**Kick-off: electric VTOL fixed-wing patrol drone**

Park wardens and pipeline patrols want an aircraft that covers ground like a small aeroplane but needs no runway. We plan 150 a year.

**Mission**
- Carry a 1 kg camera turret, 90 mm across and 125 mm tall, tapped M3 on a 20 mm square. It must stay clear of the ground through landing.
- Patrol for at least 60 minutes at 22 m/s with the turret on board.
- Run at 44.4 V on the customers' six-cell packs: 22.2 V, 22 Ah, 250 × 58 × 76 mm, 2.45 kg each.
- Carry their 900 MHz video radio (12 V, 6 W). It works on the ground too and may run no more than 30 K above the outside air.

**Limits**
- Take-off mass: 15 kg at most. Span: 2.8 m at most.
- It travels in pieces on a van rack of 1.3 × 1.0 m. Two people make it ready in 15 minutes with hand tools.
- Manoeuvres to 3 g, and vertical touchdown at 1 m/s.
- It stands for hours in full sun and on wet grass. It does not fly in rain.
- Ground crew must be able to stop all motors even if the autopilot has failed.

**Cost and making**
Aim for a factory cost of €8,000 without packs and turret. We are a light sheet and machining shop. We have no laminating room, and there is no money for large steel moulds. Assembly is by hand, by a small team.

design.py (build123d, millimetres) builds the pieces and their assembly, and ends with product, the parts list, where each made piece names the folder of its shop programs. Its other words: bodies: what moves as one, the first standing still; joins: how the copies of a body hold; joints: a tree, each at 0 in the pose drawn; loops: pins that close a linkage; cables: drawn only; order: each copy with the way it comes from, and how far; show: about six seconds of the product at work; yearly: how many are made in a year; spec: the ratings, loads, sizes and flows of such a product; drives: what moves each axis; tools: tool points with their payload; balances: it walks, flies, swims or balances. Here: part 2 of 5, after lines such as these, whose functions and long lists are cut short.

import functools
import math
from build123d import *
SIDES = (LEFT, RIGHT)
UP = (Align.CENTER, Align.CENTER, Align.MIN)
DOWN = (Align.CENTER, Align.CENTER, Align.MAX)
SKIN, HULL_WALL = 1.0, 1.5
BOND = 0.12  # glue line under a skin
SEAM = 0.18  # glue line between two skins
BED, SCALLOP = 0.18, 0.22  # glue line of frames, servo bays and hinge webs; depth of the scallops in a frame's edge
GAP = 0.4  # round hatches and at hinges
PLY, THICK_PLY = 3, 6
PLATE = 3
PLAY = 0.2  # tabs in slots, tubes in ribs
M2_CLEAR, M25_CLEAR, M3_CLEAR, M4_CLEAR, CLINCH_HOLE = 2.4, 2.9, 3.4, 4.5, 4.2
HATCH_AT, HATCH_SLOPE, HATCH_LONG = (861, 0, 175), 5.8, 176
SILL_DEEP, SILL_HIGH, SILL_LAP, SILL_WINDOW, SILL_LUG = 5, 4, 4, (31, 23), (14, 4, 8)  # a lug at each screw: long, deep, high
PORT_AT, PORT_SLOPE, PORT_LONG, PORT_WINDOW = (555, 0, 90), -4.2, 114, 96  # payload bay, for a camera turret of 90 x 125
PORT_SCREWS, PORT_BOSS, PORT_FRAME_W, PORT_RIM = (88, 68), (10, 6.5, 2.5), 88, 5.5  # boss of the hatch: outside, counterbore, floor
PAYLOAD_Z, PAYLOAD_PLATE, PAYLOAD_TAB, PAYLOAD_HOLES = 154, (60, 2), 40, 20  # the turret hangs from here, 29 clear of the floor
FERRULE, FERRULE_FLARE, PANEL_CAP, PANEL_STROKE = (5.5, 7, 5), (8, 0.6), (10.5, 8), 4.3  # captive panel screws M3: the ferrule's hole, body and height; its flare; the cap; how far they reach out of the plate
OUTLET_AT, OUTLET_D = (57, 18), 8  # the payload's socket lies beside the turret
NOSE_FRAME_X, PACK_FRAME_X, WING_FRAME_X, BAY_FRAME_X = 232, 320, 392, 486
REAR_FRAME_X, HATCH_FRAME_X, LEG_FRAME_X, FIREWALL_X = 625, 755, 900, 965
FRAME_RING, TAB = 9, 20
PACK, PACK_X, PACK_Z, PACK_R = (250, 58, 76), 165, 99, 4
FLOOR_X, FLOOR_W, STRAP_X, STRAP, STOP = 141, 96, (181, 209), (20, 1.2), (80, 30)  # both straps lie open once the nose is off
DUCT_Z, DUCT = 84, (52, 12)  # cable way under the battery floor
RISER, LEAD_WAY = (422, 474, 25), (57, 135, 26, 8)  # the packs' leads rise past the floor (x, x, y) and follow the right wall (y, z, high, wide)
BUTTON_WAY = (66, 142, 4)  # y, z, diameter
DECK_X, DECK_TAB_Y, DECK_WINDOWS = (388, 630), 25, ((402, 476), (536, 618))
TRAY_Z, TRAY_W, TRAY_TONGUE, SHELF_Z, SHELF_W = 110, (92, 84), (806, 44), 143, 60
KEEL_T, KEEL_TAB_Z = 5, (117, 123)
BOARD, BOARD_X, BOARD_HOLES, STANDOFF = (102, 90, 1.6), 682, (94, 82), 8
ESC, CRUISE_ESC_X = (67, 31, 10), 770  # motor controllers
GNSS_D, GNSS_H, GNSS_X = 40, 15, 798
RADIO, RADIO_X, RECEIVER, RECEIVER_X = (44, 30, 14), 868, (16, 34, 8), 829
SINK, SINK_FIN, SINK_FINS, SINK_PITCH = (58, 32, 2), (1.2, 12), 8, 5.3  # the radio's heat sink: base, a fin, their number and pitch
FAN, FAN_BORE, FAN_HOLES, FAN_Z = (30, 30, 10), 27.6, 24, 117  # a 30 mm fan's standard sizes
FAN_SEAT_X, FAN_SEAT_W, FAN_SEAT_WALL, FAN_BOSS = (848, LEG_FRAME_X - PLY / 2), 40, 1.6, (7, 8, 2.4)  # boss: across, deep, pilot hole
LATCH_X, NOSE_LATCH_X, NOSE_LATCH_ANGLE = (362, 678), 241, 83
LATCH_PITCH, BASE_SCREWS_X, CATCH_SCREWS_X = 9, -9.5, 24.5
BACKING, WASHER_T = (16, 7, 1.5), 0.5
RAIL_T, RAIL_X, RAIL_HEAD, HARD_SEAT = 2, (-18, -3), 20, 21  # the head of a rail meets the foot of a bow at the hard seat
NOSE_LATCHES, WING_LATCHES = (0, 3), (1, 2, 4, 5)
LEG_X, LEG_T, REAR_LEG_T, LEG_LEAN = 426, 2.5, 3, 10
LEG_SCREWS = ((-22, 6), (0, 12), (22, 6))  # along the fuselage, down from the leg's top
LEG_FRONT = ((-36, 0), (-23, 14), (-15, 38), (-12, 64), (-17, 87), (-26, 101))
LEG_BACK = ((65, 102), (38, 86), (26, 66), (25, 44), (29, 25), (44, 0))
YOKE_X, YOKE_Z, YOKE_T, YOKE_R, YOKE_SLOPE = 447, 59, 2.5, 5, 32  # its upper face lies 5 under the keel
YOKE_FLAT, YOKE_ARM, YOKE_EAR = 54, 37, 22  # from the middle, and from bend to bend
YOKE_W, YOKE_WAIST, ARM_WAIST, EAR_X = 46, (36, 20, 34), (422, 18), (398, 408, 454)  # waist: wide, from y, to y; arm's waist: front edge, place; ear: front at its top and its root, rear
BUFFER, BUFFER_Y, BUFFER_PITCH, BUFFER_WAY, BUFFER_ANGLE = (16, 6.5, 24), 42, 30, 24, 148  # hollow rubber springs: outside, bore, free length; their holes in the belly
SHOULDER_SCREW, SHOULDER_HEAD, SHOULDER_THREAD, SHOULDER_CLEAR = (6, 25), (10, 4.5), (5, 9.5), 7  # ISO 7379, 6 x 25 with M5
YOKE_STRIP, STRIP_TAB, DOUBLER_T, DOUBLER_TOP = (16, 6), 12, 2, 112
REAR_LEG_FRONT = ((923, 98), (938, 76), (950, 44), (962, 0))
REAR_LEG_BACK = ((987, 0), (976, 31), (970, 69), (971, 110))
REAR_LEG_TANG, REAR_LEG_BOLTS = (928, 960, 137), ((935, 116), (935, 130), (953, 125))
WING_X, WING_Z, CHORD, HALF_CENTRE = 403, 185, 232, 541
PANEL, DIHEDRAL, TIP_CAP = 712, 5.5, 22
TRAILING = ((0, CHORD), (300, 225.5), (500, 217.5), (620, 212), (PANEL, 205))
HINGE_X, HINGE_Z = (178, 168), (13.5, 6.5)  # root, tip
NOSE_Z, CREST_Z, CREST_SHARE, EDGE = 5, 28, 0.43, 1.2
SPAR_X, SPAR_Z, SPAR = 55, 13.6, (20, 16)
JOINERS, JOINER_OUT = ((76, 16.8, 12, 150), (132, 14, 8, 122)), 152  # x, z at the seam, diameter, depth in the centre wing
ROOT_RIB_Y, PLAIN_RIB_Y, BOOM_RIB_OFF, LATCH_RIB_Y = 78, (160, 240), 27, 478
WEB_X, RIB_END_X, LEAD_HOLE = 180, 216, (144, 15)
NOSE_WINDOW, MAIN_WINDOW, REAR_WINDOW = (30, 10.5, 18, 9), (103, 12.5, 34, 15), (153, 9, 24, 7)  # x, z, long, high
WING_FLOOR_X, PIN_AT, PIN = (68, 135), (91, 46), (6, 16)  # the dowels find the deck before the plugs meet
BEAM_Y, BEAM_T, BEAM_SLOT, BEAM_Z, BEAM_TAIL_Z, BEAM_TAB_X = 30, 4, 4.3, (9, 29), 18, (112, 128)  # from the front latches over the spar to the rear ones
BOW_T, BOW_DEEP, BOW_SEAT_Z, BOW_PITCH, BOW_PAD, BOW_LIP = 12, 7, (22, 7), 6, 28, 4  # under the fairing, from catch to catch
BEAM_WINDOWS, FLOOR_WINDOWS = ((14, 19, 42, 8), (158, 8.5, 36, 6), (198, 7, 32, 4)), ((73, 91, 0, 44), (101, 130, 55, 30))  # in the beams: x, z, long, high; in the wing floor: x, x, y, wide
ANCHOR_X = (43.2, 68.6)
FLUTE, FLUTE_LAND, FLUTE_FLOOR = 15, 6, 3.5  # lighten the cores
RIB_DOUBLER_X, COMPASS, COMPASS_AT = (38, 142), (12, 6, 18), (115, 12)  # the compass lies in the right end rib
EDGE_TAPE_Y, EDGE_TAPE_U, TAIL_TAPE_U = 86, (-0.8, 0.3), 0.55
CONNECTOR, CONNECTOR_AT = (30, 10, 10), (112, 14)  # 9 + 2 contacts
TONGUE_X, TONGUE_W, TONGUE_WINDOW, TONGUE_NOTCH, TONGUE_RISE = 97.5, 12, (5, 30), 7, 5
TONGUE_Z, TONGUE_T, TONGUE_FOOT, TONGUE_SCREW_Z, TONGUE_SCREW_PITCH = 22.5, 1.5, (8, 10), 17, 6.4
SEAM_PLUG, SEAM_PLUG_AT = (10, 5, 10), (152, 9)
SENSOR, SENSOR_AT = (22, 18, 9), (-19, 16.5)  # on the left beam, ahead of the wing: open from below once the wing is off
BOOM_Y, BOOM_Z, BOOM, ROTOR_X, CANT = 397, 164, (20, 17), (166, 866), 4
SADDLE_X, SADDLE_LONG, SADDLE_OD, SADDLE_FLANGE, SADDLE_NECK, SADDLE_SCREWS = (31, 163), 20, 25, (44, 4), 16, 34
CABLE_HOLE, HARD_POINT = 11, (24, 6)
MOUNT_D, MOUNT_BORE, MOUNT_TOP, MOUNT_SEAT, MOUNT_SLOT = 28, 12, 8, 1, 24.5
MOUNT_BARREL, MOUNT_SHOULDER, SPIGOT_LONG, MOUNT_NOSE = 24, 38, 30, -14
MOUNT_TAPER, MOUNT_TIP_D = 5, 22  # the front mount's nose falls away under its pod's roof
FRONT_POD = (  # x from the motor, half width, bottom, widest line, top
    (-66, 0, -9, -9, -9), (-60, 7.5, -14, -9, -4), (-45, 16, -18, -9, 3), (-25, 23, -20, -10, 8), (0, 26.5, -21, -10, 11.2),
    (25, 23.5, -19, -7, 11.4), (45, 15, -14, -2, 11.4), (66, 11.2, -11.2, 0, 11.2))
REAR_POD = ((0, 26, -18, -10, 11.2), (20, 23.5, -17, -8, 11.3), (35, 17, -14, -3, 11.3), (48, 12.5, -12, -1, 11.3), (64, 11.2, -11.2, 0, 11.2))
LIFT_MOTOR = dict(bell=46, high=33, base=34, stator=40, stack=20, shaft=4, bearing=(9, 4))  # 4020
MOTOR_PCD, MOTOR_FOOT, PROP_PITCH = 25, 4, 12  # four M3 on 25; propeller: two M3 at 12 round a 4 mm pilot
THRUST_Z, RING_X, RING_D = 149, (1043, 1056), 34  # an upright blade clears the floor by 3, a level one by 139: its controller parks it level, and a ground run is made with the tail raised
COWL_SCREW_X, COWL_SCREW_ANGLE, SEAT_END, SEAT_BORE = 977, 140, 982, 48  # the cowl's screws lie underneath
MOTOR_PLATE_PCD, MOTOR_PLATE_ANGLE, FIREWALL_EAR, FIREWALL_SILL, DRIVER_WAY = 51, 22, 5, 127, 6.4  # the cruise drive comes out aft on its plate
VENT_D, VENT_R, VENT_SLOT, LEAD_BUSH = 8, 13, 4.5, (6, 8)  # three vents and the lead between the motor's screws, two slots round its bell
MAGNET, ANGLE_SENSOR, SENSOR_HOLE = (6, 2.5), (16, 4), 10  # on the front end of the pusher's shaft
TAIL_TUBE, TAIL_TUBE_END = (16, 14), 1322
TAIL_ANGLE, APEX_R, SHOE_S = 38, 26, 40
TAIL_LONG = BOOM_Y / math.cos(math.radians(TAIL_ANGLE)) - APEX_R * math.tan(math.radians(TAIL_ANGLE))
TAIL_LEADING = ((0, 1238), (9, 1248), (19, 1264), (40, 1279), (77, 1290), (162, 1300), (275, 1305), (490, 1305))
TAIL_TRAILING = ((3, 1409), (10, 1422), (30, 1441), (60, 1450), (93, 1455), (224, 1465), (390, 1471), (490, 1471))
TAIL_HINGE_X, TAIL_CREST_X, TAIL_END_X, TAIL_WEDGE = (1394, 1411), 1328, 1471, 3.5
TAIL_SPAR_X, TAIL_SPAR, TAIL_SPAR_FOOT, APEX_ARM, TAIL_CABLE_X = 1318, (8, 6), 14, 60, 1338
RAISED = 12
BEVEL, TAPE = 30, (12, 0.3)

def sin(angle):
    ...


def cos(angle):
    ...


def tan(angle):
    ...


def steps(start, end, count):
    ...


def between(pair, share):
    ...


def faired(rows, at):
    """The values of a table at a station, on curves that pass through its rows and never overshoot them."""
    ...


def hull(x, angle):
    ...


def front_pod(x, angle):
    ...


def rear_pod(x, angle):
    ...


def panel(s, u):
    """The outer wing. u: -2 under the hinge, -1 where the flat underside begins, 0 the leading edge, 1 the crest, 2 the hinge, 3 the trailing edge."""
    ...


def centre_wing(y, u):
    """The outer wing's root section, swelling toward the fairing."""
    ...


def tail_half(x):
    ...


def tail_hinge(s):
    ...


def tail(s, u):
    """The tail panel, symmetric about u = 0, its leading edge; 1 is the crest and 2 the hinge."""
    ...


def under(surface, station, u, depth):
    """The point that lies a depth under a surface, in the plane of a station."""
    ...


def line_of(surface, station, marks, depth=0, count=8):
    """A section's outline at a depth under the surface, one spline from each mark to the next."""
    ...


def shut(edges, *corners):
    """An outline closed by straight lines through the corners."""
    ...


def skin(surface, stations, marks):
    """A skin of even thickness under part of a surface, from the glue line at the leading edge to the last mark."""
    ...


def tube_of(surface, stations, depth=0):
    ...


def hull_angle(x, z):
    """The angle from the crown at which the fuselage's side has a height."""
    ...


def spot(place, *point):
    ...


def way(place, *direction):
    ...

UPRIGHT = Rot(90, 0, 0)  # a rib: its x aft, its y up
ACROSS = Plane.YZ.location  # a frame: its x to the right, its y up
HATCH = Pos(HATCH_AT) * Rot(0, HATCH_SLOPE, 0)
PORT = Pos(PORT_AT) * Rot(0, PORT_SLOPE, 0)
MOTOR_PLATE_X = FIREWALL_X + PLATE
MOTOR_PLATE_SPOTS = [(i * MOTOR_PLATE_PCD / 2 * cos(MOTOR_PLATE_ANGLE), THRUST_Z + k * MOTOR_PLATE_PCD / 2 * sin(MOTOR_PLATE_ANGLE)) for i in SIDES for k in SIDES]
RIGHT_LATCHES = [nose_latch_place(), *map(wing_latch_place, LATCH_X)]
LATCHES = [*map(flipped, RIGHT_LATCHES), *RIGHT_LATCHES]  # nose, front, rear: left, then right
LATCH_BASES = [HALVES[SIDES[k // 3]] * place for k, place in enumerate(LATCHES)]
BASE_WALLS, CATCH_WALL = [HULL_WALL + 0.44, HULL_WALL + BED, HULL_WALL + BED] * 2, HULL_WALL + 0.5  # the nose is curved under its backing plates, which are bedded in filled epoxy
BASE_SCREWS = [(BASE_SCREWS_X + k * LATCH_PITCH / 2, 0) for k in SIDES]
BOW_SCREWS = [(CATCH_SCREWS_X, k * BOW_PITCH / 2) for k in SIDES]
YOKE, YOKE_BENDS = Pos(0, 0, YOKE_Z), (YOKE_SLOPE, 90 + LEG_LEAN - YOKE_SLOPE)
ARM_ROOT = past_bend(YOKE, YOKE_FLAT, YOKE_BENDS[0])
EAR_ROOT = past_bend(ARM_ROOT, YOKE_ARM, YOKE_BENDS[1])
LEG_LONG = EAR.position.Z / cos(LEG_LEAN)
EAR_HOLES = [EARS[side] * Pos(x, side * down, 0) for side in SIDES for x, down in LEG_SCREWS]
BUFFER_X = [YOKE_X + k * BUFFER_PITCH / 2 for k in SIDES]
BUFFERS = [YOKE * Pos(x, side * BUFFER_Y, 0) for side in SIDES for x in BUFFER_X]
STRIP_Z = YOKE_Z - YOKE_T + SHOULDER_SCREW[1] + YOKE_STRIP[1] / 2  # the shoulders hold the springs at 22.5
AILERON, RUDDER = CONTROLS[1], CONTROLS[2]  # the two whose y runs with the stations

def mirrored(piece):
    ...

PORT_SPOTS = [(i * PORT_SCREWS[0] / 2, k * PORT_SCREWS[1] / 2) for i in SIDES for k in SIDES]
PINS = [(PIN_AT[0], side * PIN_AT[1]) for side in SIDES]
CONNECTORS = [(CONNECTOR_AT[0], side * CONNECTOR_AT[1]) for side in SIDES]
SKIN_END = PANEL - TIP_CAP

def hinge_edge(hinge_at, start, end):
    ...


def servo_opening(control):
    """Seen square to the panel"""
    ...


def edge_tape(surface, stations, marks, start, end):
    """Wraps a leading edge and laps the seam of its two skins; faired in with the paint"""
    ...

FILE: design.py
def hinge_tape(control, surface, trailing, start, end, raised=0):
    """Aramid cloth across the hinge line, half on the skin and half on the control surface."""
    sections = []
    for s in steps(start, end, 6):
        hinge, half = control.hinge_at(s), TAPE[0] / 2
        rise = spot(control.local.inverse(), *surface(s, 1.95)) - hinge
        fall = math.degrees(math.atan2(hinge.Z - EDGE, faired(trailing, s)[0] - surface(s, 2).X)) - raised
        line = [(hinge.X - half, hinge.Z - half * rise.Z / rise.X), (hinge.X, hinge.Z), (hinge.X + half, hinge.Z - half * tan(fall))]
        sections.append(Face(Wire.make_polygon([*((x, hinge.Y, z + 0.03) for x, z in line), *((x, hinge.Y, z + TAPE[1]) for x, z in line[::-1])])))
    with BuildPart() as tape:
        loft(sections)
    return tape.part


def make_right_aileron_tape():
    return hinge_tape(AILERON, panel, TRAILING, 8, SKIN_END - 5)


def make_left_aileron_tape():
    return mirrored(make_right_aileron_tape())


def make_left_tail_tape():
    return hinge_tape(RUDDER, tail, TAIL_TRAILING, 90, TAIL_LONG - 8)


def make_right_tail_tape():
    return mirrored(hinge_tape(RUDDER, tail, TAIL_TRAILING, 90, TAIL_LONG - 8, RAISED))


# ---------------------------------------------------------------- tail skins and fittings

def tail_plan():
    front = TAIL_LEADING[0][1]
    return [(front, SHOE_S + SEAM), *hinge_edge(tail_hinge, SHOE_S + SEAM, TAIL_LONG - SEAM), (front, TAIL_LONG - SEAM)]


@functools.cache
def tail_skin(face):
    with BuildPart() as half:
        with BuildSketch(Plane.XY.offset(-face)):
            Polygon(*tail_plan(), align=None)
            if face < 0:
                add(servo_opening(RUDDER), mode=Mode.SUBTRACT)
        extrude(amount=face * 20)
        add(skin(tail, steps(SHOE_S - 1, TAIL_LONG + 1, 24), (face, face * 2.05)), mode=Mode.INTERSECT)
    return half.part


def make_left_tail_top():
    return tail_skin(1)


def make_left_tail_bottom():
    return tail_skin(-1)


def make_right_tail_top():
    return mirrored(tail_skin(1))


def make_right_tail_bottom():
    return mirrored(tail_skin(-1))


def make_tail_edge_tape():
    return edge_tape(tail, steps(SHOE_S - 1, TAIL_LONG + 1, 24), (-TAIL_TAPE_U, 0, TAIL_TAPE_U), SHOE_S + 1, TAIL_LONG - 1)


@functools.cache
def make_tail_shoe():
    """Socket for the tail tube and root of the panel."""
    front, bore, sleeve, rear = TAIL_LEADING[0][1] - 4, TAIL_TUBE[0] / 2 + 0.1, tail_half(TAIL_CREST_X) + 0.5, TAIL_HINGE_X[0] - 2
    with BuildPart() as shoe:
        loft([Face(shut(line_of(tail, s, (-2, -1, 0, 1, 2)))) for s in steps(0, SHOE_S, 8)])
        split(bisect_by=Plane((TAIL_HINGE_X[0] - 1, 0, 0), z_dir=way(RUDDER.local, 1, 0, 0) - Vector(0, 0, way(RUDDER.local, 1, 0, 0).Z)), keep=Keep.BOTTOM)
        with BuildSketch(Plane.XZ) as profile:
            Polygon((front, 0), (rear, 0), (rear, tail_half(rear) + 0.5), (TAIL_CREST_X + 1, sleeve), (front + 40, sleeve), (front, bore + 0.9), align=None)
            fillet(profile.vertices().group_by(Axis.X)[-1].sort_by(Axis.Y)[-1], 4)
        revolve(axis=Axis.X)
        with BuildSketch(Plane.YZ.offset(front)):
            Circle(bore)
        extrude(amount=TAIL_TUBE_END - front, mode=Mode.SUBTRACT)
        with BuildSketch(Plane.XZ.offset(-SHOE_S)):  # socket of the spar
            with Locations((TAIL_SPAR_X, 0)):
                Circle(TAIL_SPAR[0] / 2 + 0.1)
        extrude(amount=SHOE_S - TAIL_SPAR_FOOT + GAP, mode=Mode.SUBTRACT)
        with BuildSketch():  # way for the servo lead
            Polygon((TAIL_TUBE_END - 1, -4), (TAIL_CABLE_X + 30, -2), (TAIL_CABLE_X + 36, SHOE_S), (TAIL_SPAR_X + 8, SHOE_S), (TAIL_SPAR_X + 8, 7), (TAIL_TUBE_END - 1, 4), align=None)
        extrude(amount=4, both=True, mode=Mode.SUBTRACT)
    return shoe.part


def make_apex_cap():
    """Bends the tail's section from one panel into the other."""
    section = line_of(tail, TAIL_LONG, (-1, 0, 1))
    outline = shut(section, Vector(TAIL_END_X, TAIL_LONG, EDGE / 2), Vector(TAIL_END_X, TAIL_LONG, -EDGE / 2))
    start = Rot(TAIL_ANGLE, 0, 0) * Pos(0, -TAIL_LONG, APEX_R)
    room = Wire.make_polygon([(x, TAIL_LONG, k * (tail_half(x) - 1.8)) for x, k in ((TAIL_CREST_X, 1), (TAIL_HINGE_X[1], 1), (TAIL_HINGE_X[1], -1), (TAIL_CREST_X, -1))])
    with BuildPart() as cap:
        revolve(Face(start * outline), Axis((0, 0, 0), (-1, 0, 0)), 2 * TAIL_ANGLE)
        revolve(Face(start * room), Axis((0, 0, 0), (-1, 0, 0)), 2 * TAIL_ANGLE, mode=Mode.SUBTRACT)
        with BuildSketch(Plane(Rot(TAIL_ANGLE + 5, 0, 0) * Pos(TAIL_SPAR_X, 0, APEX_R) * UPRIGHT)) as groove:  # for the joiner, open below
            Circle(TAIL_SPAR[1] / 2 + 0.1)
            Rectangle(TAIL_SPAR[1] + 0.2, APEX_R - 5, align=(Align.CENTER, Align.MAX))
        revolve(axis=Axis((0, 0, 0), (-1, 0, 0)), revolution_arc=2 * TAIL_ANGLE + 10, mode=Mode.SUBTRACT)
    return cap.part


def pod_body(surface, stations, mount_start):
    """A cap that drops over the motor mount and is bonded to it."""
    barrel, neck, end = MOUNT_D / 2 + BOND, BOOM[0] / 2 + BOND, 80
    half = [(MOUNT_BARREL, barrel), (MOUNT_SHOULDER, neck), (end, neck)]
    half = [(mount_start - 1, MOUNT_TIP_D / 2 + BOND), (mount_start + MOUNT_TAPER, barrel), *half] if mount_start > -end else [*((-x, r) for x, r in half[::-1]), *half]
    with BuildPart() as room:
        with BuildSketch():
            Polygon((half[0][0], 0), (end, 0), *half[::-1], align=None)
        revolve(axis=Axis.X)
        with BuildSketch(Plane.XY.offset(MOUNT_TOP + BOND)):
            Rectangle(2 * (MOUNT_SHOULDER - GAP), MOUNT_D + 2)
        extrude(amount=10, mode=Mode.SUBTRACT)
        with BuildSketch():
            Polygon(*((x, -r) for x, r in half), *half[::-1], align=None)
        extrude(amount=-30)
    with BuildPart() as cap:
        add(tube_of(surface, stations))
        add(room.part, mode=Mode.SUBTRACT)
        with BuildSketch(Plane.XZ):  # room for the motor
            Polygon((0, -30), (LIFT_MOTOR["bell"] / 2 + 1, -30), (LIFT_MOTOR["bell"] / 2 + 1, -2.8), (LIFT_MOTOR["base"] / 2 + 1, MOUNT_SEAT + 1), (0, MOUNT_SEAT + 1), align=None)
        revolve(axis=Axis.Z, mode=Mode.SUBTRACT)
        with PolarLocations(MOTOR_PCD / 2, 4, 45):
            Cylinder(3.1, 40, mode=Mode.SUBTRACT)
    return cap.part


@functools.cache
def make_front_pod():
    return pod_body(front_pod, [FRONT_POD[0][0] * cos(angle) for angle in steps(6, 170, 24)], MOUNT_NOSE)


@functools.cache
def make_rear_pod():
    return pod_body(rear_pod, [REAR_POD[-1][0] * sin(angle) for angle in steps(-75, 75, 20)], -100)


# ---------------------------------------------------------------- frames, floors and trays of the fuselage

DECK_Z = WING_Z - PLY
NOSE_LIP_X = NOSE_FRAME_X - (PLY + THICK_PLY) / 2
MOTOR_LEAD = (-VENT_R, THRUST_Z)  # in the motor plate
STOP_X = PACK_X + PACK[0] + PLY / 2
SOCKETS = [(WING_X + x, y) for x, y in CONNECTORS]
FAN_SEAT_AT, FAN_SPOTS = Pos(RADIO_X, 0, FAN_Z), [(i * FAN_HOLES / 2, k * FAN_HOLES / 2) for i in SIDES for k in SIDES]
BOARD_POSTS = [(i * BOARD_HOLES[0] / 2, k * BOARD_HOLES[1] / 2) for i in SIDES for k in SIDES]


def station(x):
    return Pos(x, 0, 0) * ACROSS


def oblong(x0, x1, y0, y1, radius=0):
    with BuildSketch() as shape:
        with Locations(((x0 + x1) / 2, (y0 + y1) / 2)):
            RectangleRounded(x1 - x0, y1 - y0, radius) if radius else Rectangle(x1 - x0, y1 - y0)
    return shape.sketch


def mortise(top, extra=0):
    """The slot for the tab of a floor whose top lies at a height."""
    return oblong(-(TAB + PLAY) / 2, (TAB + PLAY) / 2, top - PLY - PLAY / 2 - extra, top + PLAY / 2 + extra)


def hull_section(x, depth=HULL_WALL + BED, thick=PLY):
    """What fits inside the fuselage over a frame's whole thickness. It bears on the wall in eight places; the scallops between them hold the glue."""
    middle, lines = Vector(x, 0, hull(x, 90).Z), [Wire(line_of(hull, x + k * thick / 2, (0, 90, 180), depth)) for k in SIDES]
    points = []
    for angle in steps(0, 180, 48):
        tight = min((line @ (angle / 180) for line in lines), key=lambda p: (p - middle).length)
        point = tight + (middle - tight).normalized() * SCALLOP * cos(4 * angle) ** 2
        points.append((point.Y + SEAM / 2 * sin(angle), point.Z))
    with BuildSketch() as section:
        with BuildLine():
            Spline(*points, tangents=((1, 0), (-1, 0)))
            mirror(about=Plane.YZ)
        make_face()
    return section.sketch


def pack_window(top=PACK_Z + PACK[2] + 3):
    """The way through a frame for the packs and their floor, and under it the duct for their leads."""
    half = PACK[1] + 2.5
    with BuildSketch() as window:
        Polygon((-FLOOR_W / 2 - 0.2, PACK_Z - PLY), (FLOOR_W / 2 + 0.2, PACK_Z - PLY), (half, PACK_Z), (half, top), (-half, top), (-half, PACK_Z), align=None)
        fillet(window.vertices().group_by(Axis.Y)[-1], 5)
        with Locations((0, DUCT_Z)):
            SlotOverall(*DUCT)
    return window.sketch


def ring_frame(x, depth=HULL_WALL + BED, thick=PLY):
    with BuildSketch() as crown:
        add(hull_section(x, depth + FRAME_RING, thick))
        add(oblong(-80, 80, 0, PACK_Z + PACK[2]), mode=Mode.SUBTRACT)
    with BuildSketch() as frame:
        add(hull_section(x, depth, thick))
        add(pack_window(), mode=Mode.SUBTRACT)
        add(crown.sketch, mode=Mode.SUBTRACT)
    return frame.sketch


def deck_frame(x):
    """A frame that carries the deck on two tabs."""
    with BuildSketch() as frame:
        add(hull_section(x))
        add(oblong(-80, 80, DECK_Z, 250), mode=Mode.SUBTRACT)
        with Locations(*[(side * DECK_TAB_Y, DECK_Z) for side in SIDES]):
            Rectangle(TAB, 2 * PLY - 0.4)
    return frame.sketch


def strip_mortises():
    with BuildSketch() as mortises:
        with Locations(*[(side * BUFFER_Y, STRIP_Z) for side in SIDES]):
            Rectangle(STRIP_TAB + PLAY, YOKE_STRIP[1] + PLAY)
    return mortises.sketch


def port_mortise(x):
    return mortise(spot(PORT, (x - PORT_AT[0]) / cos(PORT_SLOPE), 0, PLATE).Z + 0.01, 0.12)


RAIL_FRAMES = ((PACK_FRAME_X, WING_FRAME_X), (REAR_FRAME_X, HATCH_FRAME_X))
RAILS = [LATCH_BASES[k] * Pos(0, 0, -BASE_WALLS[k] - RAIL_T / 2) for k in WING_LATCHES]


def along_rail(k, x):
    """How far along the k-th latch rail of the right side a station lies."""
    return (x - RAILS[2 + k].position.X) / way(RAILS[2 + k], 0, 1, 0).X


def rail_notches(k, x):
    """For the ends of the k-th pair of latch rails, which come in from the sides."""
    (low, high), half = RAIL_X, RAIL_T / 2 + PLAY / 2 + abs(way(RAILS[2 + k], 0, 0, 1).X) * PLY / 2
    corners = [spot(RAILS[2 + k], up, along_rail(k, x), out) for up, out in ((low - PLAY / 2, -half), (high + PLAY / 2, -half), (high + PLAY / 2, half))]
    with BuildSketch() as notches:
        Polygon((100, corners[-1].Z), *[(corner.Y, corner.Z) for corner in corners[::-1]], (100, corners[0].Z), align=None)
        mirror(about=Plane.YZ)
    return notches.sketch


def button_way():
    with BuildSketch() as hole:
        with Locations(BUTTON_WAY[:2]):
            Circle(BUTTON_WAY[2] / 2)
    return hole.sketch


def bay_wall(x):
    """A frame at one end of the payload bay: the payload plate's tab lies in a bar between two windows, and the cables pass above it."""
    top, half = PAYLOAD_Z + PAYLOAD_PLATE[1], (PAYLOAD_TAB + PLAY) / 2
    with BuildSketch() as frame:
        add(deck_frame(x))
        add([oblong(-46, 46, TRAY_Z + 6, PAYLOAD_Z - 9, 10), oblong(-52, 52, top + 2, DECK_Z - 5, 5), oblong(-half, half, PAYLOAD_Z - PLAY / 2, top + PLAY / 2), port_mortise(x)], mode=Mode.SUBTRACT)
        with Locations(LEAD_WAY[:2]):
            SlotOverall(*LEAD_WAY[2:], rotation=90, mode=Mode.SUBTRACT)
    return frame.sketch


def make_nose_lip():
    """The nose slides over it."""
    with BuildPart() as lip:
        extrude(ring_frame(NOSE_LIP_X, HULL_WALL + GAP, THICK_PLY), amount=THICK_PLY / 2, both=True)
    return lip.part


def make_nose_frame():
    with BuildPart() as frame:
        extrude(ring_frame(NOSE_FRAME_X), amount=PLY / 2, both=True)
    return frame.part


def make_pack_frame():
    with BuildPart() as frame:
        with BuildSketch():
            add(ring_frame(PACK_FRAME_X))
            add([rail_notches(0, PACK_FRAME_X), button_way()], mode=Mode.SUBTRACT)
        extrude(amount=PLY / 2, both=True)
    return frame.part


def make_wing_frame():
    with BuildPart() as frame:
        with BuildSketch():
            add(deck_frame(WING_FRAME_X))
            add([pack_window(PACK_Z + PACK[2] + 1), strip_mortises(), rail_notches(0, WING_FRAME_X), button_way()], mode=Mode.SUBTRACT)
        extrude(amount=PLY / 2, both=True)
    return frame.part


def make_bay_frame():
    with BuildPart() as frame:
        with BuildSketch():
            add(bay_wall(BAY_FRAME_X))
            add([mortise(PACK_Z), strip_mortises()], mode=Mode.SUBTRACT)
        extrude(amount=PLY / 2, both=True)
    return frame.part


def make_frame_doubler():
    """Bonded on the wing frame and the bay frame. The yoke strips bear in it with 13 MPa, and it spreads a landing over the plywood."""
    with BuildPart() as doubler:
        with BuildSketch():
            add(hull_section(BAY_FRAME_X, HULL_WALL + GAP))
            add([oblong(-80, 80, DOUBLER_TOP, 250), pack_window(), strip_mortises()], mode=Mode.SUBTRACT)
        extrude(amount=DOUBLER_T / 2, both=True)
    return doubler.part


def make_rear_frame():
    with BuildPart() as frame:
        with BuildSketch():
            add(bay_wall(REAR_FRAME_X))
            add([mortise(TRAY_Z), rail_notches(1, REAR_FRAME_X)], mode=Mode.SUBTRACT)
        extrude(amount=PLY / 2, both=True)
    return frame.part


def make_hatch_frame():
    with BuildPart() as frame:
        with BuildSketch():
            add(hull_section(HATCH_FRAME_X, HULL_WALL + BOND))
            add([mortise(SHELF_Z), oblong(-36, 36, TRAY_Z - PLY, SHELF_Z - 8, 8), oblong(-36, 36, SHELF_Z + 6, 184, 16), rail_notches(1, HATCH_FRAME_X)], mode=Mode.SUBTRACT)
            with Locations((0, TRAY_Z - 13)):
                SlotOverall(44, 10, mode=Mode.SUBTRACT)
        extrude(amount=PLY / 2, both=True)
    return frame.part


def keel_mortise():
    return oblong(-(REAR_LEG_T + PLAY) / 2 - KEEL_T, (PLAY - REAR_LEG_T) / 2, KEEL_TAB_Z[0] - PLAY / 2, KEEL_TAB_Z[1] + PLAY / 2)


def make_leg_frame():
    top = spot(HATCH, LEG_FRAME_X - HATCH_AT[0], 0, -SILL_DEEP).Z - 1.5
    with BuildPart() as frame:
        with BuildSketch():
            add(hull_section(LEG_FRAME_X, HULL_WALL + BOND))
            add([oblong(-50, 50, top, 200), oblong(-26, 26, SHELF_Z + 7, 190, 8), mortise(SHELF_Z), keel_mortise()], mode=Mode.SUBTRACT)
            with Locations((-22, 126), (22, 126)):
                Circle(9, mode=Mode.SUBTRACT)
        extrude(amount=PLY / 2, both=True)
    return frame.part


def make_firewall():
    """A ring with four clinch nuts for the motor plate."""
    with BuildSketch() as window:
        with Locations((0, THRUST_Z)):
            Circle(SEAT_BORE / 2)
        add(oblong(-30, 30, 0, FIREWALL_SILL), mode=Mode.SUBTRACT)
        with Locations(*MOTOR_PLATE_SPOTS):
            Circle(FIREWALL_EAR, mode=Mode.SUBTRACT)
    with BuildPart() as wall:
        with BuildSketch():
            add(hull_section(FIREWALL_X, thick=PLATE))
            add([window.sketch, keel_mortise()], mode=Mode.SUBTRACT)
            with Locations(*MOTOR_PLATE_SPOTS):
                Circle(CLINCH_HOLE / 2, mode=Mode.SUBTRACT)
        extrude(amount=PLATE / 2, both=True)
    return wall.part


def make_motor_plate():
    """Its 490 mm2 of vents lead the cooling air through the cruise motor and round it: 100 W of loss warm that air by 20 K."""
    slot_r = (SEAT_BORE - VENT_SLOT) / 2
    with BuildPart() as plate:
        with BuildSketch():
            add(hull_section(MOTOR_PLATE_X + GAP, HULL_WALL + GAP, PLATE))
            with Locations(*MOTOR_PLATE_SPOTS):
                Circle(M3_CLEAR / 2, mode=Mode.SUBTRACT)
            with Locations(MOTOR_LEAD):
                Circle(LEAD_BUSH[1] / 2 + 0.05, mode=Mode.SUBTRACT)
            with Locations((0, THRUST_Z)):
                Circle(SENSOR_HOLE / 2, mode=Mode.SUBTRACT)
                with PolarLocations(MOTOR_PCD / 2, 4, 45):
                    Circle(M3_CLEAR / 2, mode=Mode.SUBTRACT)
                with PolarLocations(VENT_R, 3, -90, 270):
                    Circle(VENT_D / 2, mode=Mode.SUBTRACT)
            for start in (45, 225):
                SlotArc(Edge.make_circle(slot_r, Plane((0, THRUST_Z, 0)), start, start + 90), VENT_SLOT, mode=Mode.SUBTRACT)
        extrude(amount=PLATE / 2, both=True)
    return plate.part


def floor_between(front, rear, width, tab=TAB):
    """A floor from one frame to the next, with a tab into each."""
    with BuildSketch() as floor:
        add(oblong(front + PLY / 2, rear - PLY / 2, -width / 2, width / 2))
        add(oblong(front - PLY / 2, rear + PLY / 2, -tab / 2, tab / 2))
    return floor.sketch

def make_battery_floor():
    with BuildPart() as floor:
        with BuildSketch():
            add(floor_between(FLOOR_X - PLY / 2, BAY_FRAME_X, FLOOR_W))
            add([oblong(FLOOR_X - 5, FLOOR_X, -TAB, TAB), oblong(*RISER, FLOOR_W, 5)], mode=Mode.SUBTRACT)
            with Locations((STOP_X, 0)):
                Rectangle(PLY + PLAY, 2 * TAB + PLAY, mode=Mode.SUBTRACT)
            with Locations((262, 0), (356, 0)), GridLocations(0, 44, 1, 2):
                SlotOverall(40, 22, mode=Mode.SUBTRACT)
        extrude(amount=PLY / 2, both=True)
    return floor.part


def make_battery_stop():
    with BuildPart() as stop:
        with BuildSketch() as outline:
            add(oblong(-STOP[0] / 2, STOP[0] / 2, 0, STOP[1]))
            fillet(outline.vertices().group_by(Axis.Y)[-1], 10)
            add(oblong(-TAB, TAB, -PLY, 1))
        extrude(amount=PLY / 2, both=True)
    return stop.part


def make_avionics_tray():
    """Shields the power board from the air inlet; its tongue carries the cruise controller in the cooling air."""
    front, rear, (wide, narrow), (end, tongue) = REAR_FRAME_X + PLY / 2, HATCH_FRAME_X - PLY / 2, TRAY_W, TRAY_TONGUE
    edge = [(front - PLY, TAB / 2), (front, TAB / 2), (front, wide / 2), (BOARD_X + BOARD[0] / 2, wide / 2), (rear, narrow / 2), (rear, tongue / 2), (end, tongue / 2)]
    with BuildPart() as tray:
        with BuildSketch():
            Polygon(*[(x, -y) for x, y in edge], *edge[::-1], align=None)
            with Locations((BOARD_X, 0)), Locations(*BOARD_POSTS):
                Circle(M3_CLEAR / 2, mode=Mode.SUBTRACT)
            with Locations((CRUISE_ESC_X + 9, 0)):
                RectangleRounded(ESC[0] / 2, ESC[1] - 10, 4, mode=Mode.SUBTRACT)
        extrude(amount=PLY / 2, both=True)
    return tray.part


def make_radio_shelf():
    with BuildPart() as shelf:
        with BuildSketch():
            add(floor_between(HATCH_FRAME_X, LEG_FRAME_X, SHELF_W))
            with Locations((GNSS_X, 0)):
                Circle(GNSS_D / 4, mode=Mode.SUBTRACT)
            with Locations((RADIO_X, 0)):
                Rectangle((SINK_FINS - 1) * SINK_PITCH + SINK_FIN[0] + 2 * GAP, SINK[1] + 2 * GAP, mode=Mode.SUBTRACT)
        extrude(amount=PLY / 2, both=True)
    return shelf.part


def sink_section():
    """The base on z = 0, and the fins under it."""
    (long, _, base), (thick, high) = SINK, SINK_FIN
    with BuildSketch() as profile:
        add(oblong(-long / 2, long / 2, 0, base))
        with Locations((0, -high / 2)), GridLocations(SINK_PITCH, 0, SINK_FINS, 1):
            Rectangle(thick, high)
    return profile.sketch


def make_heat_sink():
    """The radio lies on it, and its fins hang through the shelf into the fan's air. With 4 m3/h and 4 K/W, the radio's 5 W of heat raise it 25 K over the outside air."""
    with BuildPart() as sink:
        with BuildSketch(Plane.XZ):
            add(sink_section())
        extrude(amount=SINK[1] / 2, both=True)
    return sink.part


def make_fan_seat():
    """A duct over the belly's vents, bonded on the leg frame, with the fan on top; the air leaves by the tail cowl and the belly's slot."""
    (boss, deep, pilot), (front, rear) = FAN_BOSS, FAN_SEAT_X
    room = FAN_SEAT_AT.inverse() * Solid.make_loft([shut(line_of(hull, x, (90, 270), HULL_WALL + GAP, 16)) for x in steps(front - 10, rear + 10, 6)])
    with BuildPart() as seat:
        with BuildSketch():
            add(oblong(front - RADIO_X, rear - RADIO_X, -FAN_SEAT_W / 2, FAN_SEAT_W / 2, 3))
        extrude(amount=-40)
        offset(amount=-FAN_SEAT_WALL, openings=seat.faces().sort_by(Axis.Z)[0])
        with Locations(*FAN_SPOTS):
            Cylinder(boss / 2, deep, align=DOWN)
            Hole(pilot / 2)
        Hole(FAN_BORE / 2 - 1)
        add(room, mode=Mode.INTERSECT)
    return seat.part


def inner_half(x, z):
    """Half the fuselage's width inside, at a height above its widest line."""
    low, high = 0, 90
    for _ in range(20):
        middle = (low + high) / 2
        low, high = (middle, high) if under(hull, x, middle, HULL_WALL + GAP).Z > z else (low, middle)
    return under(hull, x, low, HULL_WALL + GAP).Y


def make_wing_deck():
    """The centre wing lies on it, located by two dowels."""
    edge = [(x, inner_half(x, WING_Z)) for x in steps(*DECK_X, 8)]
    with BuildPart() as deck:
        with BuildSketch():
            with BuildLine():
                Spline(*edge)
                Polyline(edge[0], (DECK_X[0], -edge[0][1]))
                Polyline(edge[-1], (DECK_X[1], -edge[-1][1]))
                Spline(*[(x, -y) for x, y in edge])
            make_face()
            add([oblong(*ends, -41, 41, 5) for ends in DECK_WINDOWS], mode=Mode.SUBTRACT)
            with Locations(*[(x, side * DECK_TAB_Y) for x in (WING_FRAME_X, BAY_FRAME_X, REAR_FRAME_X) for side in SIDES]):
                Rectangle(PLY + PLAY, TAB + PLAY, mode=Mode.SUBTRACT)
            with Locations(*SOCKETS):
                Rectangle(CONNECTOR[0] + PLAY, CONNECTOR[1] + PLAY, mode=Mode.SUBTRACT)
            with Locations(*[(WING_X + x, y) for x, y in PINS]):
                Circle(PIN[0] / 2 + 0.15, mode=Mode.SUBTRACT)
        extrude(amount=PLY / 2, both=True)
    return deck.part


def make_keel():
    """Tapped M3 for the rear leg, which comes in from below."""
    front, rear = LEG_FRAME_X + PLY / 2, FIREWALL_X - PLATE / 2
    bottom, top = [(x, hull(x, 180).Z + HULL_WALL + 2) for x in (REAR_LEG_TANG[0], rear)], REAR_LEG_TANG[2] - 2
    with BuildPart() as keel:
        with BuildSketch():
            Polygon(*bottom, (rear, top), (REAR_LEG_TANG[0], top), (front, KEEL_TAB_Z[1] + 2), (front, KEEL_TAB_Z[0] - 2), align=None)
            add(oblong(front - PLY, rear + PLATE - 0.2, *KEEL_TAB_Z))
            with Locations(*REAR_LEG_BOLTS):
                Circle(3 / 2, mode=Mode.SUBTRACT)
        extrude(amount=KEEL_T / 2, both=True)
    return keel.part


PAYLOAD = Pos(PORT_AT[0], 0, PAYLOAD_Z)
PAYLOAD_SPOTS = [(i * PAYLOAD_HOLES / 2, k * PAYLOAD_HOLES / 2) for i in SIDES for k in SIDES]


def make_payload_frame():
    """Rims the belly's opening and takes the screws of its hatch."""
    front, rear = ((x - PORT_AT[0]) / cos(PORT_SLOPE) for x in (BAY_FRAME_X + 0.7, REAR_FRAME_X - 0.3))
    with BuildPart() as frame:
        with BuildSketch():
            add(floor_between(front, rear, PORT_FRAME_W))
            Circle(PORT_WINDOW / 2 + PORT_RIM)
            Circle(PORT_WINDOW / 2, mode=Mode.SUBTRACT)
            with Locations(*PORT_SPOTS):
                Circle(CLINCH_HOLE / 2, mode=Mode.SUBTRACT)
        extrude(amount=PLATE / 2, both=True)
    return frame.part


def make_payload_plate():
    """The ceiling of the payload bay. With the wing off, four captive M3 screws on a 20 mm square are turned from above, through the deck's window,
    into the turret's tapped base. Nothing stands proud of its underside within 54 of their middle."""
    with BuildPart() as plate:
        with BuildSketch():
            add(floor_between(BAY_FRAME_X - PORT_AT[0], REAR_FRAME_X - PORT_AT[0], PAYLOAD_PLATE[0], PAYLOAD_TAB))
            with Locations(*PAYLOAD_SPOTS):
                Circle(FERRULE[0] / 2, mode=Mode.SUBTRACT)
            with Locations(OUTLET_AT):
                Circle(OUTLET_D / 2 + 0.1, mode=Mode.SUBTRACT)
        extrude(amount=PAYLOAD_PLATE[1] / 2, both=True)
    return plate.part


def make_power_board():
    with BuildPart() as board:
        with BuildSketch():
            RectangleRounded(*BOARD[:2], 3)
            with Locations(*BOARD_POSTS):
                Circle(1.6, mode=Mode.SUBTRACT)
        extrude(amount=BOARD[2])
    return board.part


def make_backing_plate():
    with BuildPart() as plate:
        with BuildSketch():
            SlotOverall(*BACKING[:2])
            with GridLocations(LATCH_PITCH, 0, 2, 1):
                Circle(M25_CLEAR / 2, mode=Mode.SUBTRACT)
        extrude(amount=BACKING[2] / 2, both=True)
    return plate.part


def latch_rail(k):
    """Backs a wing latch's base and leads its pull into the frames at its ends; the latch draws the bow's foot on to its head."""
    (low, high), head = RAIL_X, RAIL_HEAD / 2
    front, rear = (along_rail(k, x + end * PLY / 2) for x, end in zip(RAIL_FRAMES[k], SIDES))
    with BuildPart() as rail:
        with BuildSketch():
            Polygon((low, front), (high, front), (high, front + 2 * PLY), (HARD_SEAT - 8, -head - 6), (HARD_SEAT, -head), (HARD_SEAT, head), (HARD_SEAT - 8, head + 6), (high, rear - 2 * PLY), (high, rear), (low, rear), align=None)
            with Locations(*BASE_SCREWS):
                Circle(M25_CLEAR / 2, mode=Mode.SUBTRACT)
        extrude(amount=RAIL_T / 2, both=True)
    return rail.part


def make_front_rail():
    return latch_rail(0)


def make_rear_rail():
    return latch_rail(1)


# ---------------------------------------------------------------- legs

def yoke_flats():
    """The right half of the yoke between its bends, each stretch from its own root: middle, arm, ear."""
    front, rear = YOKE_X - YOKE_W / 2, YOKE_X + YOKE_W / 2
    (waist, narrow_to, wide_from), (arm_front, arm_at), (ear_top, ear_front, ear_rear) = YOKE_WAIST, ARM_WAIST, EAR_X
    with BuildSketch() as middle:
        edge = [(waist / 2, 0), (waist / 2, narrow_to), (YOKE_W / 2, wide_from), (YOKE_W / 2, YOKE_FLAT)]
        Polygon(*[(YOKE_X + x, y) for x, y in edge], *[(YOKE_X - x, y) for x, y in edge[::-1]], align=None)
        fillet(middle.vertices().filter_by_position(Axis.Y, narrow_to, wide_from), 20)
    with BuildSketch() as arm:
        Polygon((front, 0), (rear, 0), (ear_rear, arm_at), (ear_rear, YOKE_ARM), (ear_front, YOKE_ARM), (arm_front, arm_at), align=None)
        fillet(arm.vertices().group_by(Axis.Y)[1], 20)
    with BuildSketch() as ear:
        Polygon((ear_front, 0), (ear_rear, 0), (ear_rear, YOKE_EAR), (ear_top, YOKE_EAR), (ear_top, YOKE_EAR - 8), align=None)
        fillet(ear.vertices().filter_by_position(Axis.Y, 1, YOKE_EAR + 1), 3)
    return middle.sketch, arm.sketch, ear.sketch


def make_leg_yoke():
    """A leaf spring of 44 HRC that rocks under four rubber springs, so it strokes and is damped whether the feet slide or not.

    A touchdown at 1 m/s (3 J a foot) gives 520 N over 11 mm with the feet held, and 300 N over 18 mm with them sliding:
    at most 770 MPa here, 230 MPa in the legs, 750 N in a leg's M4 screw, and the rubber is squeezed by a quarter."""
    middle, arm, ear = yoke_flats()
    with BuildPart() as yoke:
        for root, flat, bend in ((YOKE, middle, YOKE_BENDS[0]), (ARM_ROOT, arm, YOKE_BENDS[1]), (EAR_ROOT, ear, 0)):
            with BuildSketch(Plane(root)):
                add(flat)
            extrude(amount=-YOKE_T)
            if bend:
                end = flat.edges().sort_by(Axis.Y)[-1].bounding_box()
                with BuildSketch(Plane(root * Pos(0, end.max.Y, 0) * UPRIGHT)):
                    add(oblong(end.min.X, end.max.X, -YOKE_T, 0))
                revolve(axis=Axis(spot(root, 0, end.max.Y, YOKE_R), (1, 0, 0)), revolution_arc=bend)
        mirror(about=Plane.XZ)
        with Locations(*BUFFERS):
            Cylinder(SHOULDER_CLEAR / 2, YOKE_T, align=DOWN, mode=Mode.SUBTRACT)
        with Locations(*EAR_HOLES):  # tapped M4
            Cylinder(4 / 2, YOKE_T, align=DOWN, mode=Mode.SUBTRACT)
    return yoke.part


STRIP_HOLES = [(x, 0) for x in BUFFER_X]
DOUBLER_X = (WING_FRAME_X + (PLY + DOUBLER_T) / 2, BAY_FRAME_X - (PLY + DOUBLER_T) / 2)


def make_yoke_strip():
    """The seat of two rubber springs, tapped M5 for their screws. They only push on it, and it carries a foot's 520 N to the frames with 125 MPa"""
    with BuildPart() as strip:
        with BuildSketch():
            add(oblong(WING_FRAME_X - PLY / 2, BAY_FRAME_X + PLY / 2, -STRIP_TAB / 2, STRIP_TAB / 2))
            add(oblong(DOUBLER_X[0] + DOUBLER_T / 2, DOUBLER_X[1] - DOUBLER_T / 2, -YOKE_STRIP[0] / 2, YOKE_STRIP[0] / 2))
            with Locations(*STRIP_HOLES):
                Circle(SHOULDER_THREAD[0] / 2, mode=Mode.SUBTRACT)
        extrude(amount=YOKE_STRIP[1] / 2, both=True)
    return strip.part


def make_front_leg():
    with BuildPart() as leg:
        with BuildSketch() as outline:
            with BuildLine():
                Spline(*LEG_FRONT)
                Polyline(LEG_FRONT[-1], (LEG_FRONT[-1][0] + 3, LEG_LONG), (LEG_BACK[0][0] - 4, LEG_LONG), LEG_BACK[0])
                Spline(*LEG_BACK)
                Line(LEG_BACK[-1], LEG_FRONT[0])
            make_face()
            fillet(outline.vertices().group_by(Axis.Y)[-1], 4)
            fillet(outline.vertices().group_by(Axis.Y)[0], 1.5)
            with Locations(*LEG_SCREWS):
                Circle(M4_CLEAR / 2, mode=Mode.SUBTRACT)
        extrude(amount=LEG_T / 2, both=True)
    return leg.part


def make_rear_leg():
    front, rear, top = REAR_LEG_TANG
    with BuildPart() as leg:
        with BuildSketch() as outline:
            with BuildLine():
                Spline(*REAR_LEG_FRONT)
                Line(REAR_LEG_FRONT[-1], REAR_LEG_BACK[0])
                Spline(*REAR_LEG_BACK)
                Polyline(REAR_LEG_BACK[-1], (rear, hull(rear, 180).Z - 1.5), (rear, top), (front, top), (front, hull(front, 180).Z - 1), REAR_LEG_FRONT[0])
            make_face()
            fillet(outline.vertices().group_by(Axis.Y)[0] + outline.vertices().group_by(Axis.Y)[-1], 2)
            with Locations(*REAR_LEG_BOLTS):
                Circle(M3_CLEAR / 2, mode=Mode.SUBTRACT)
        extrude(amount=REAR_LEG_T / 2, both=True)
    return leg.part


# ---------------------------------------------------------------- ribs, webs and bays of wing and tail

BOOM_RIB_Y = (BOOM_Y - BOOM_RIB_OFF, BOOM_Y + BOOM_RIB_OFF)
FLOOR_TOP = SKIN + BOND  # what is bonded on a lower skin stands here
END_RIB = PLY / 2 + GAP / 2  # from the wing seam
TIP_RIB_S, TAIL_ROOT_S, TAIL_END_S = SKIN_END - PLY / 2, SHOE_S + SEAM + PLY / 2, TAIL_LONG - SEAM - PLY / 2


def rib_section(surface, station, marks, end, extra=0.02, rise=-0.02):
    """What fits between the skins, from the leading edge to a line across the section."""
    edges = line_of(surface, station, marks, SKIN + BOND + extra)
    with BuildSketch() as section:
        add(Face(UPRIGHT.inverse() * Pos(0, -station, rise) * shut(edges)))
        (x0, z0), (x1, z1) = end
        Polygon((x0, z0), (x0 + 100, z0), (x1 + 100, z1), (x1, z1), align=None, mode=Mode.SUBTRACT)
    return section.sketch


def web_face(control, s):
    """Where a rib meets the front of the web along a hinge."""
    along = control.hinge_at(s - PLY / 2 if control is RUDDER else s + PLY / 2).Y
    return [(p.X, p.Z) for p in (spot(control.local, -GAP - PLY - 0.08, along, z) for z in (-20, 40))]


def windows(*rows):
    with BuildSketch() as openings:
        for x, z, long, high in rows:
            with Locations((x, z)):
                SlotOverall(long, high)
    return openings.sketch


def tube_holes(*tubes):
    with BuildSketch() as holes:
        for x, z, d in tubes:
            with Locations((x, z)):
                Circle((d + PLAY) / 2)
    return holes.sketch


def joiner_holes(distance, sleeved):
    """At a distance from the seam, along either part of the wing."""
    return tube_holes(*[(x, z / cos(DIHEDRAL / 2) - distance * tan(DIHEDRAL / 2), d + 2 * sleeved + 0.14) for x, z, d, _ in JOINERS])


def centre_rib(y):
    with BuildSketch() as rib:
        add(rib_section(centre_wing, y + PLY / 2, (-2.25, -1, 0, 1, 2, 2.75), ((RIB_END_X, -5), (RIB_END_X, 40))))
        add(tube_holes((SPAR_X, SPAR_Z, SPAR[0])), mode=Mode.SUBTRACT)
        add(oblong(WEB_X - (PLY + PLAY) / 2, WEB_X + (PLY + PLAY) / 2, HINGE_Z[0] / 2, 40), mode=Mode.SUBTRACT)
    return rib.sketch


def make_root_rib():
    with BuildPart() as rib:
        with BuildSketch():
            add(centre_rib(ROOT_RIB_Y))
            add(windows(NOSE_WINDOW, (MAIN_WINDOW[0], 16, MAIN_WINDOW[2], 13), (REAR_WINDOW[0], 10, REAR_WINDOW[2], 9)), mode=Mode.SUBTRACT)
        extrude(amount=PLY / 2, both=True)
    return rib.part


def make_plain_rib():
    with BuildPart() as rib:
        with BuildSketch():
            add(centre_rib(PLAIN_RIB_Y[0]))
            add(windows(NOSE_WINDOW, MAIN_WINDOW, REAR_WINDOW), mode=Mode.SUBTRACT)
        extrude(amount=PLY / 2, both=True)
    return rib.part


def make_boom_rib():
    """Notched for the hard points that it bears on."""
    with BuildPart() as rib:
        with BuildSketch():
            add(centre_rib(BOOM_RIB_Y[1]))
            add([windows(MAIN_WINDOW), joiner_holes(HALF_CENTRE - BOOM_RIB_Y[1], True), tube_holes((*LEAD_HOLE, 4))], mode=Mode.SUBTRACT)
            with Locations(*[(x, FLOOR_TOP) for x in SADDLE_X]):
                Rectangle(HARD_POINT[0] + PLAY, 2 * HARD_POINT[1] + PLAY, mode=Mode.SUBTRACT)
        extrude(amount=PLY / 2, both=True)
    return rib.part


TONGUE_SCREWS = [(TONGUE_X + k * TONGUE_SCREW_PITCH / 2, TONGUE_SCREW_Z) for k in SIDES]


def make_latch_rib():
    with BuildPart() as rib:
        with BuildSketch():
            add(centre_rib(LATCH_RIB_Y))
            add([windows(NOSE_WINDOW, REAR_WINDOW), joiner_holes(HALF_CENTRE - LATCH_RIB_Y, True), tube_holes((*COMPASS_AT, 4))], mode=Mode.SUBTRACT)
            with Locations(*TONGUE_SCREWS):
                Circle(M25_CLEAR / 2, mode=Mode.SUBTRACT)
        extrude(amount=PLY / 2, both=True)
    return rib.part


def seam_openings(top, sleeved):
    half = TONGUE_W / 2 + 0.5
    with BuildSketch() as openings:
        add([joiner_holes(0, sleeved), oblong(TONGUE_X - half, TONGUE_X + half, TONGUE_Z - TONGUE_T - TONGUE_RISE - 1, top)])
        with Locations(SEAM_PLUG_AT):
            Rectangle(SEAM_PLUG[0] + PLAY, SEAM_PLUG[1] + PLAY)
    return openings.sketch


def compass_window():
    with BuildSketch() as window:
        with Locations(COMPASS_AT):
            Rectangle(COMPASS[0] + PLAY, COMPASS[1] + PLAY)
    return window.sketch


def make_end_rib():
    with BuildPart() as rib:
        with BuildSketch():
            add(rib_section(centre_wing, HALF_CENTRE, (-2.25, -1, 0, 1, 2, 2.75), ((RIB_END_X, -5), (RIB_END_X, 40)), 0.1, 0.04))
            add([seam_openings(40, True), compass_window(), tube_holes((SPAR_X, SPAR_Z + 0.1, SPAR[0] + 0.16))], mode=Mode.SUBTRACT)
        extrude(amount=PLY / 2, both=True)
    return rib.part


RIB_DOUBLER = END_RIB + (PLY + DOUBLER_T) / 2  # from the wing seam


def make_end_rib_doubler():
    """Bonded on the end rib and both sleeves, it takes the outer panel's bending into the spar, which slides in it: 220 N at 3 g, 6 MPa on the tube and 25 MPa of shear beside it."""
    with BuildPart() as doubler:
        with BuildSketch():
            add(rib_section(centre_wing, HALF_CENTRE, (-2.25, -1, 0, 1, 2, 2.75), ((RIB_DOUBLER_X[1], -5), (RIB_DOUBLER_X[1], 40)), 0.12, 0.2))
            add([oblong(-5, RIB_DOUBLER_X[0], -5, 40), seam_openings(40, True), compass_window()], mode=Mode.SUBTRACT)
            add(tube_holes((SPAR_X, SPAR_Z + RIB_DOUBLER * tan(DIHEDRAL / 2), SPAR[0] + 0.05)), mode=Mode.SUBTRACT)
        extrude(amount=DOUBLER_T / 2, both=True)
    return doubler.part


def make_centre_web():
    inner, outer, top = ROOT_RIB_Y - 8, HALF_CENTRE - END_RIB - PLY / 2 - 0.6, under(centre_wing, BOOM_Y, 2 + (WEB_X + PLY / 2 - HINGE_X[0]) / (CHORD - HINGE_X[0]), SKIN + BOND).Z - 0.05
    with BuildPart() as web:
        with BuildSketch():
            add(oblong(inner, outer, FLOOR_TOP, top))
            with Locations(*[(y, 0) for y in (ROOT_RIB_Y, *PLAIN_RIB_Y, *BOOM_RIB_Y, LATCH_RIB_Y)]):
                Rectangle(PLY + PLAY, HINGE_Z[0] + PLAY, mode=Mode.SUBTRACT)
        extrude(amount=PLY / 2, both=True)
    return web.part


def make_wing_floor():
    half = ROOT_RIB_Y - PLY / 2 - 0.1
    with BuildPart() as floor:
        with BuildSketch():
            add(oblong(*WING_FLOOR_X, -half, half))
            for front, rear, y, wide in FLOOR_WINDOWS:
                with Locations(*{((front + rear) / 2, side * y) for side in SIDES}):
                    RectangleRounded(rear - front, wide, 5, mode=Mode.SUBTRACT)
            with Locations(*PINS):
                Circle(PIN[0] / 2 + 0.05, mode=Mode.SUBTRACT)
            with Locations(*CONNECTORS):
                Rectangle(CONNECTOR[0] + PLAY, CONNECTOR[1] + PLAY, mode=Mode.SUBTRACT)
            with Locations(*[(between(BEAM_TAB_X, 0.5), side * BEAM_Y) for side in SIDES]):
                Rectangle(BEAM_TAB_X[1] - BEAM_TAB_X[0] + PLAY, BEAM_SLOT, mode=Mode.SUBTRACT)
        extrude(amount=THICK_PLY / 2, both=True)
    return floor.part


def make_fairing_beam():
    """Threaded on the spar and bonded into the wing floor; the bows lie in its notches. The fuselage hangs on the two, 100 N on each nose at 3 g."""
    (low, high), (front, rear), (nose_seat, tail_seat) = BEAM_Z, BEAM_TAB_X, BOW_SEAT_Z
    nose, end = (x - WING_X + k * (BOW_T / 2 + BOW_LIP) for x, k in zip(LATCH_X, SIDES))
    step, heel, floor, notch = WING_FLOOR_X[0] - PLAY, WING_FLOOR_X[1] + PLAY, FLOOR_TOP + THICK_PLY, BOW_T + 2 * BOW_LIP
    with BuildPart() as beam:
        with BuildSketch():
            Polygon((nose, low), (SPAR_X - SPAR[0], low), (SPAR_X - SPAR[0] / 2, FLOOR_TOP), (step, FLOOR_TOP), (step, floor), (front, floor), (front, FLOOR_TOP + PLAY), (rear, FLOOR_TOP + PLAY),
                    (rear, floor), (heel, floor), (heel, FLOOR_TOP), (end, FLOOR_TOP), (end, tail_seat + 3), (end - notch, tail_seat + 3), (heel, BEAM_TAIL_Z),
                    (CONNECTOR_AT[0] - CONNECTOR[0] / 2, BEAM_TAIL_Z), (step, high), (0, high), (nose + notch, nose_seat + 3), (nose, nose_seat + 3), align=None)
            with Locations(*[(x - WING_X, z) for x, z in zip(LATCH_X, BOW_SEAT_Z)]):
                Rectangle(BOW_T + PLAY, 10, align=(Align.CENTER, Align.MIN), mode=Mode.SUBTRACT)
            add([tube_holes((SPAR_X, SPAR_Z, SPAR[0]), (*SENSOR_AT, 4.8)), windows(*BEAM_WINDOWS)], mode=Mode.SUBTRACT)
        extrude(amount=BEAM_T / 2, both=True)
    return beam.part


def bow_feet(k):
    """The seats of the k-th bow's two catches, under the fairing's skin, in the frame of the bow."""
    return [station(LATCH_X[k]).inverse() * LATCHES[index] * Pos(0, 0, -SKIN - BOND) for index in WING_LATCHES[k::2]]


def bow_outline(k):
    """An arch from one catch to the other that lies in halving joints on both beams; its feet have stock for their seats."""
    x, place, seat = LATCH_X[k], RIGHT_LATCHES[k + 1], WING_Z + BOW_SEAT_Z[k]
    up = way(place, 1, 0, 0)

    def on_foot(high, out):
        return place.position.Y + up.Y * high + up.Z * out, place.position.Z + up.Z * high - up.Y * out

    tight, shoulder = min(x - BOW_T / 2, x + BOW_T / 2, key=lambda at: hull(at, 0).Z), hull_angle(x, on_foot(BOW_PAD + 3, 0)[1])
    outside, inside = ([tuple(under(hull, tight, angle, SKIN + GAP + depth))[1:] for angle in steps(0, shoulder, 8)] for depth in (0, BOW_DEEP))
    with BuildSketch() as bow:
        with BuildLine():
            Spline(*outside)
            Polyline(outside[-1], on_foot(BOW_PAD, 0), on_foot(HARD_SEAT, 0), on_foot(HARD_SEAT, -SKIN - BOW_DEEP - 1), inside[-1])
            Spline(*inside)
            Line(inside[0], outside[0])
        make_face()
        add(oblong(BEAM_Y - 5, BEAM_Y + 5, seat - 3, seat + 5))
        add(oblong(BEAM_Y - BEAM_SLOT / 2, BEAM_Y + BEAM_SLOT / 2, seat - 5, seat), mode=Mode.SUBTRACT)
        mirror(about=Plane.YZ)
    return bow.sketch


def fairing_bow(k):
    """Both catches are screwed through the fairing into its feet, tapped M2.5, so that the skin carries none of their pull."""
    with BuildPart() as bow:
        extrude(bow_outline(k), amount=BOW_T / 2, both=True)
        with Locations(*bow_feet(k)):
            with Locations((CATCH_SCREWS_X, 0)):
                Box(30, 30, 5, align=UP, mode=Mode.SUBTRACT)
            with Locations(*BOW_SCREWS):
                Cylinder(2.5 / 2, BOW_DEEP + 3, align=DOWN, mode=Mode.SUBTRACT)
    return bow.part


def make_fairing_bow():
    return fairing_bow(0)


def make_rear_bow():
    return fairing_bow(1)


def aerofoil(surface, stations):
    """The room under an upper skin and its glue line, down to the plane of the underside."""
    sections = []
    for at in stations:
        edges = line_of(surface, at, (0.2, 1, 2.1), SKIN + BED)
        sections.append(shut(edges, *(Vector((edges[k] @ -k).X, at, 0) for k in (-1, 0))))
    return Solid.make_loft(sections)


def make_spar_anchor():
    """Fills a boom's bay round the spar and is bonded to both skins. It turns the boom's torque into the spar, and it holds the skins when they grow in the sun: 3.7 kN at 40 K, 1.5 MPa in the glue."""
    half = BOOM_RIB_OFF - PLY / 2 - BOND
    with BuildPart() as anchor:
        with BuildSketch(Plane.XY.offset(FLOOR_TOP)):
            add(oblong(*ANCHOR_X, -half, half))
        extrude(amount=CREST_Z)
        add(Pos(0, -BOOM_Y, 0) * aerofoil(centre_wing, (BOOM_Y - BOOM_RIB_OFF, BOOM_Y + BOOM_RIB_OFF)), mode=Mode.INTERSECT)
        with Locations(Pos(SPAR_X, 0, SPAR_Z) * UPRIGHT):
            Cylinder((SPAR[0] + PLAY) / 2, 2 * BOOM_RIB_OFF, mode=Mode.SUBTRACT)
    return anchor.part


class Core:
    """Rigid foam between two ribs, bonded to the skins: they see 8 MPa in the sun and 4 MPa at 3 g, and buckle over the widest groove at 20 MPa.

    Its plan is a function that gives a sketch from start to end, and its grooves (front, rear, floor) run along the span and are open above. Its origin lies at the station "zero"."""

    def __init__(self, surface, ribs, plan, grooves=(), floor=FLOOR_TOP, zero=0):
        self.surface, self.plan, self.grooves, self.floor, self.zero = surface, plan, grooves, floor, zero
        self.span = (ribs[0] + PLY / 2 + BOND - zero, ribs[1] - PLY / 2 - BOND - zero)

    def top(self, y, share, above=0):
        """A point of the upper face, or so far above it, from the nose (0) to the hinge (1)."""
        return under(self.surface, y + self.zero, between((0.2, 2.1), share), SKIN + BED - above) - Vector(0, self.zero, 0)

    def room(self):
        return Pos(0, -self.zero, 0) * aerofoil(self.surface, steps(self.span[0] + self.zero - 2, self.span[1] + self.zero + 2, 5))

    def make(self):
        with BuildPart() as core:
            with BuildSketch(Plane.XY.offset(self.floor)):
                add(self.plan(*self.span))
            extrude(amount=2 * CREST_Z)
            add(self.room(), mode=Mode.INTERSECT)
            for front, rear, floor in self.grooves:
                with BuildSketch(Plane.XY.offset(floor)):
                    add(oblong(front, rear, self.span[0] - 1, self.span[1] + 1))
                extrude(amount=2 * CREST_Z, mode=Mode.SUBTRACT)
        return core.part


TAIL_FLOOR = Pos(TAIL_CREST_X, 0, -tail_half(TAIL_CREST_X)) * Rot(0, -TAIL_WEDGE, 0)  # on the flat underside of a tail panel


class TailCore(Core):
    """A wedge between the flat faces of a tail panel, from the crest to the web."""

    def top(self, y, share, above=0):
        x = between((TAIL_CREST_X - 3, TAIL_HINGE_X[1]), share)
        return spot(TAIL_FLOOR.inverse(), x, y, tail_half(x) + (above - SKIN - BED) / cos(TAIL_WEDGE))

    def room(self):
        front, rear = (self.top(self.span[0] - 2, share) for share in (0, 1))
        return Solid.extrude(Face(Wire.make_polygon([front, rear, (rear.X, rear.Y, 0), (front.X, front.Y, 0)])), (0, self.span[1] - self.span[0] + 4, 0))


def spar_groove(x, z, d):
    return x - d / 2 - PLAY, x + d / 2 + PLAY, z - d / 2 - PLAY


def joiner_grooves(distance, sleeved):
    """For a core that ends at a distance from the seam, where the joiners lie lowest."""
    return [spar_groove(x, z - distance * tan(DIHEDRAL / 2), d + 2 * sleeved) for x, z, d, _ in JOINERS]


def groove_at(x, wide):
    return x - wide / 2, x + wide / 2, FLUTE_FLOOR


def flute_row(front, count):
    return [groove_at(front + FLUTE / 2 + k * (FLUTE + FLUTE_LAND), FLUTE) for k in range(count)]


def flutes_ahead(groove, count=1):
    return flute_row(groove[0] - count * (FLUTE + FLUTE_LAND), count)
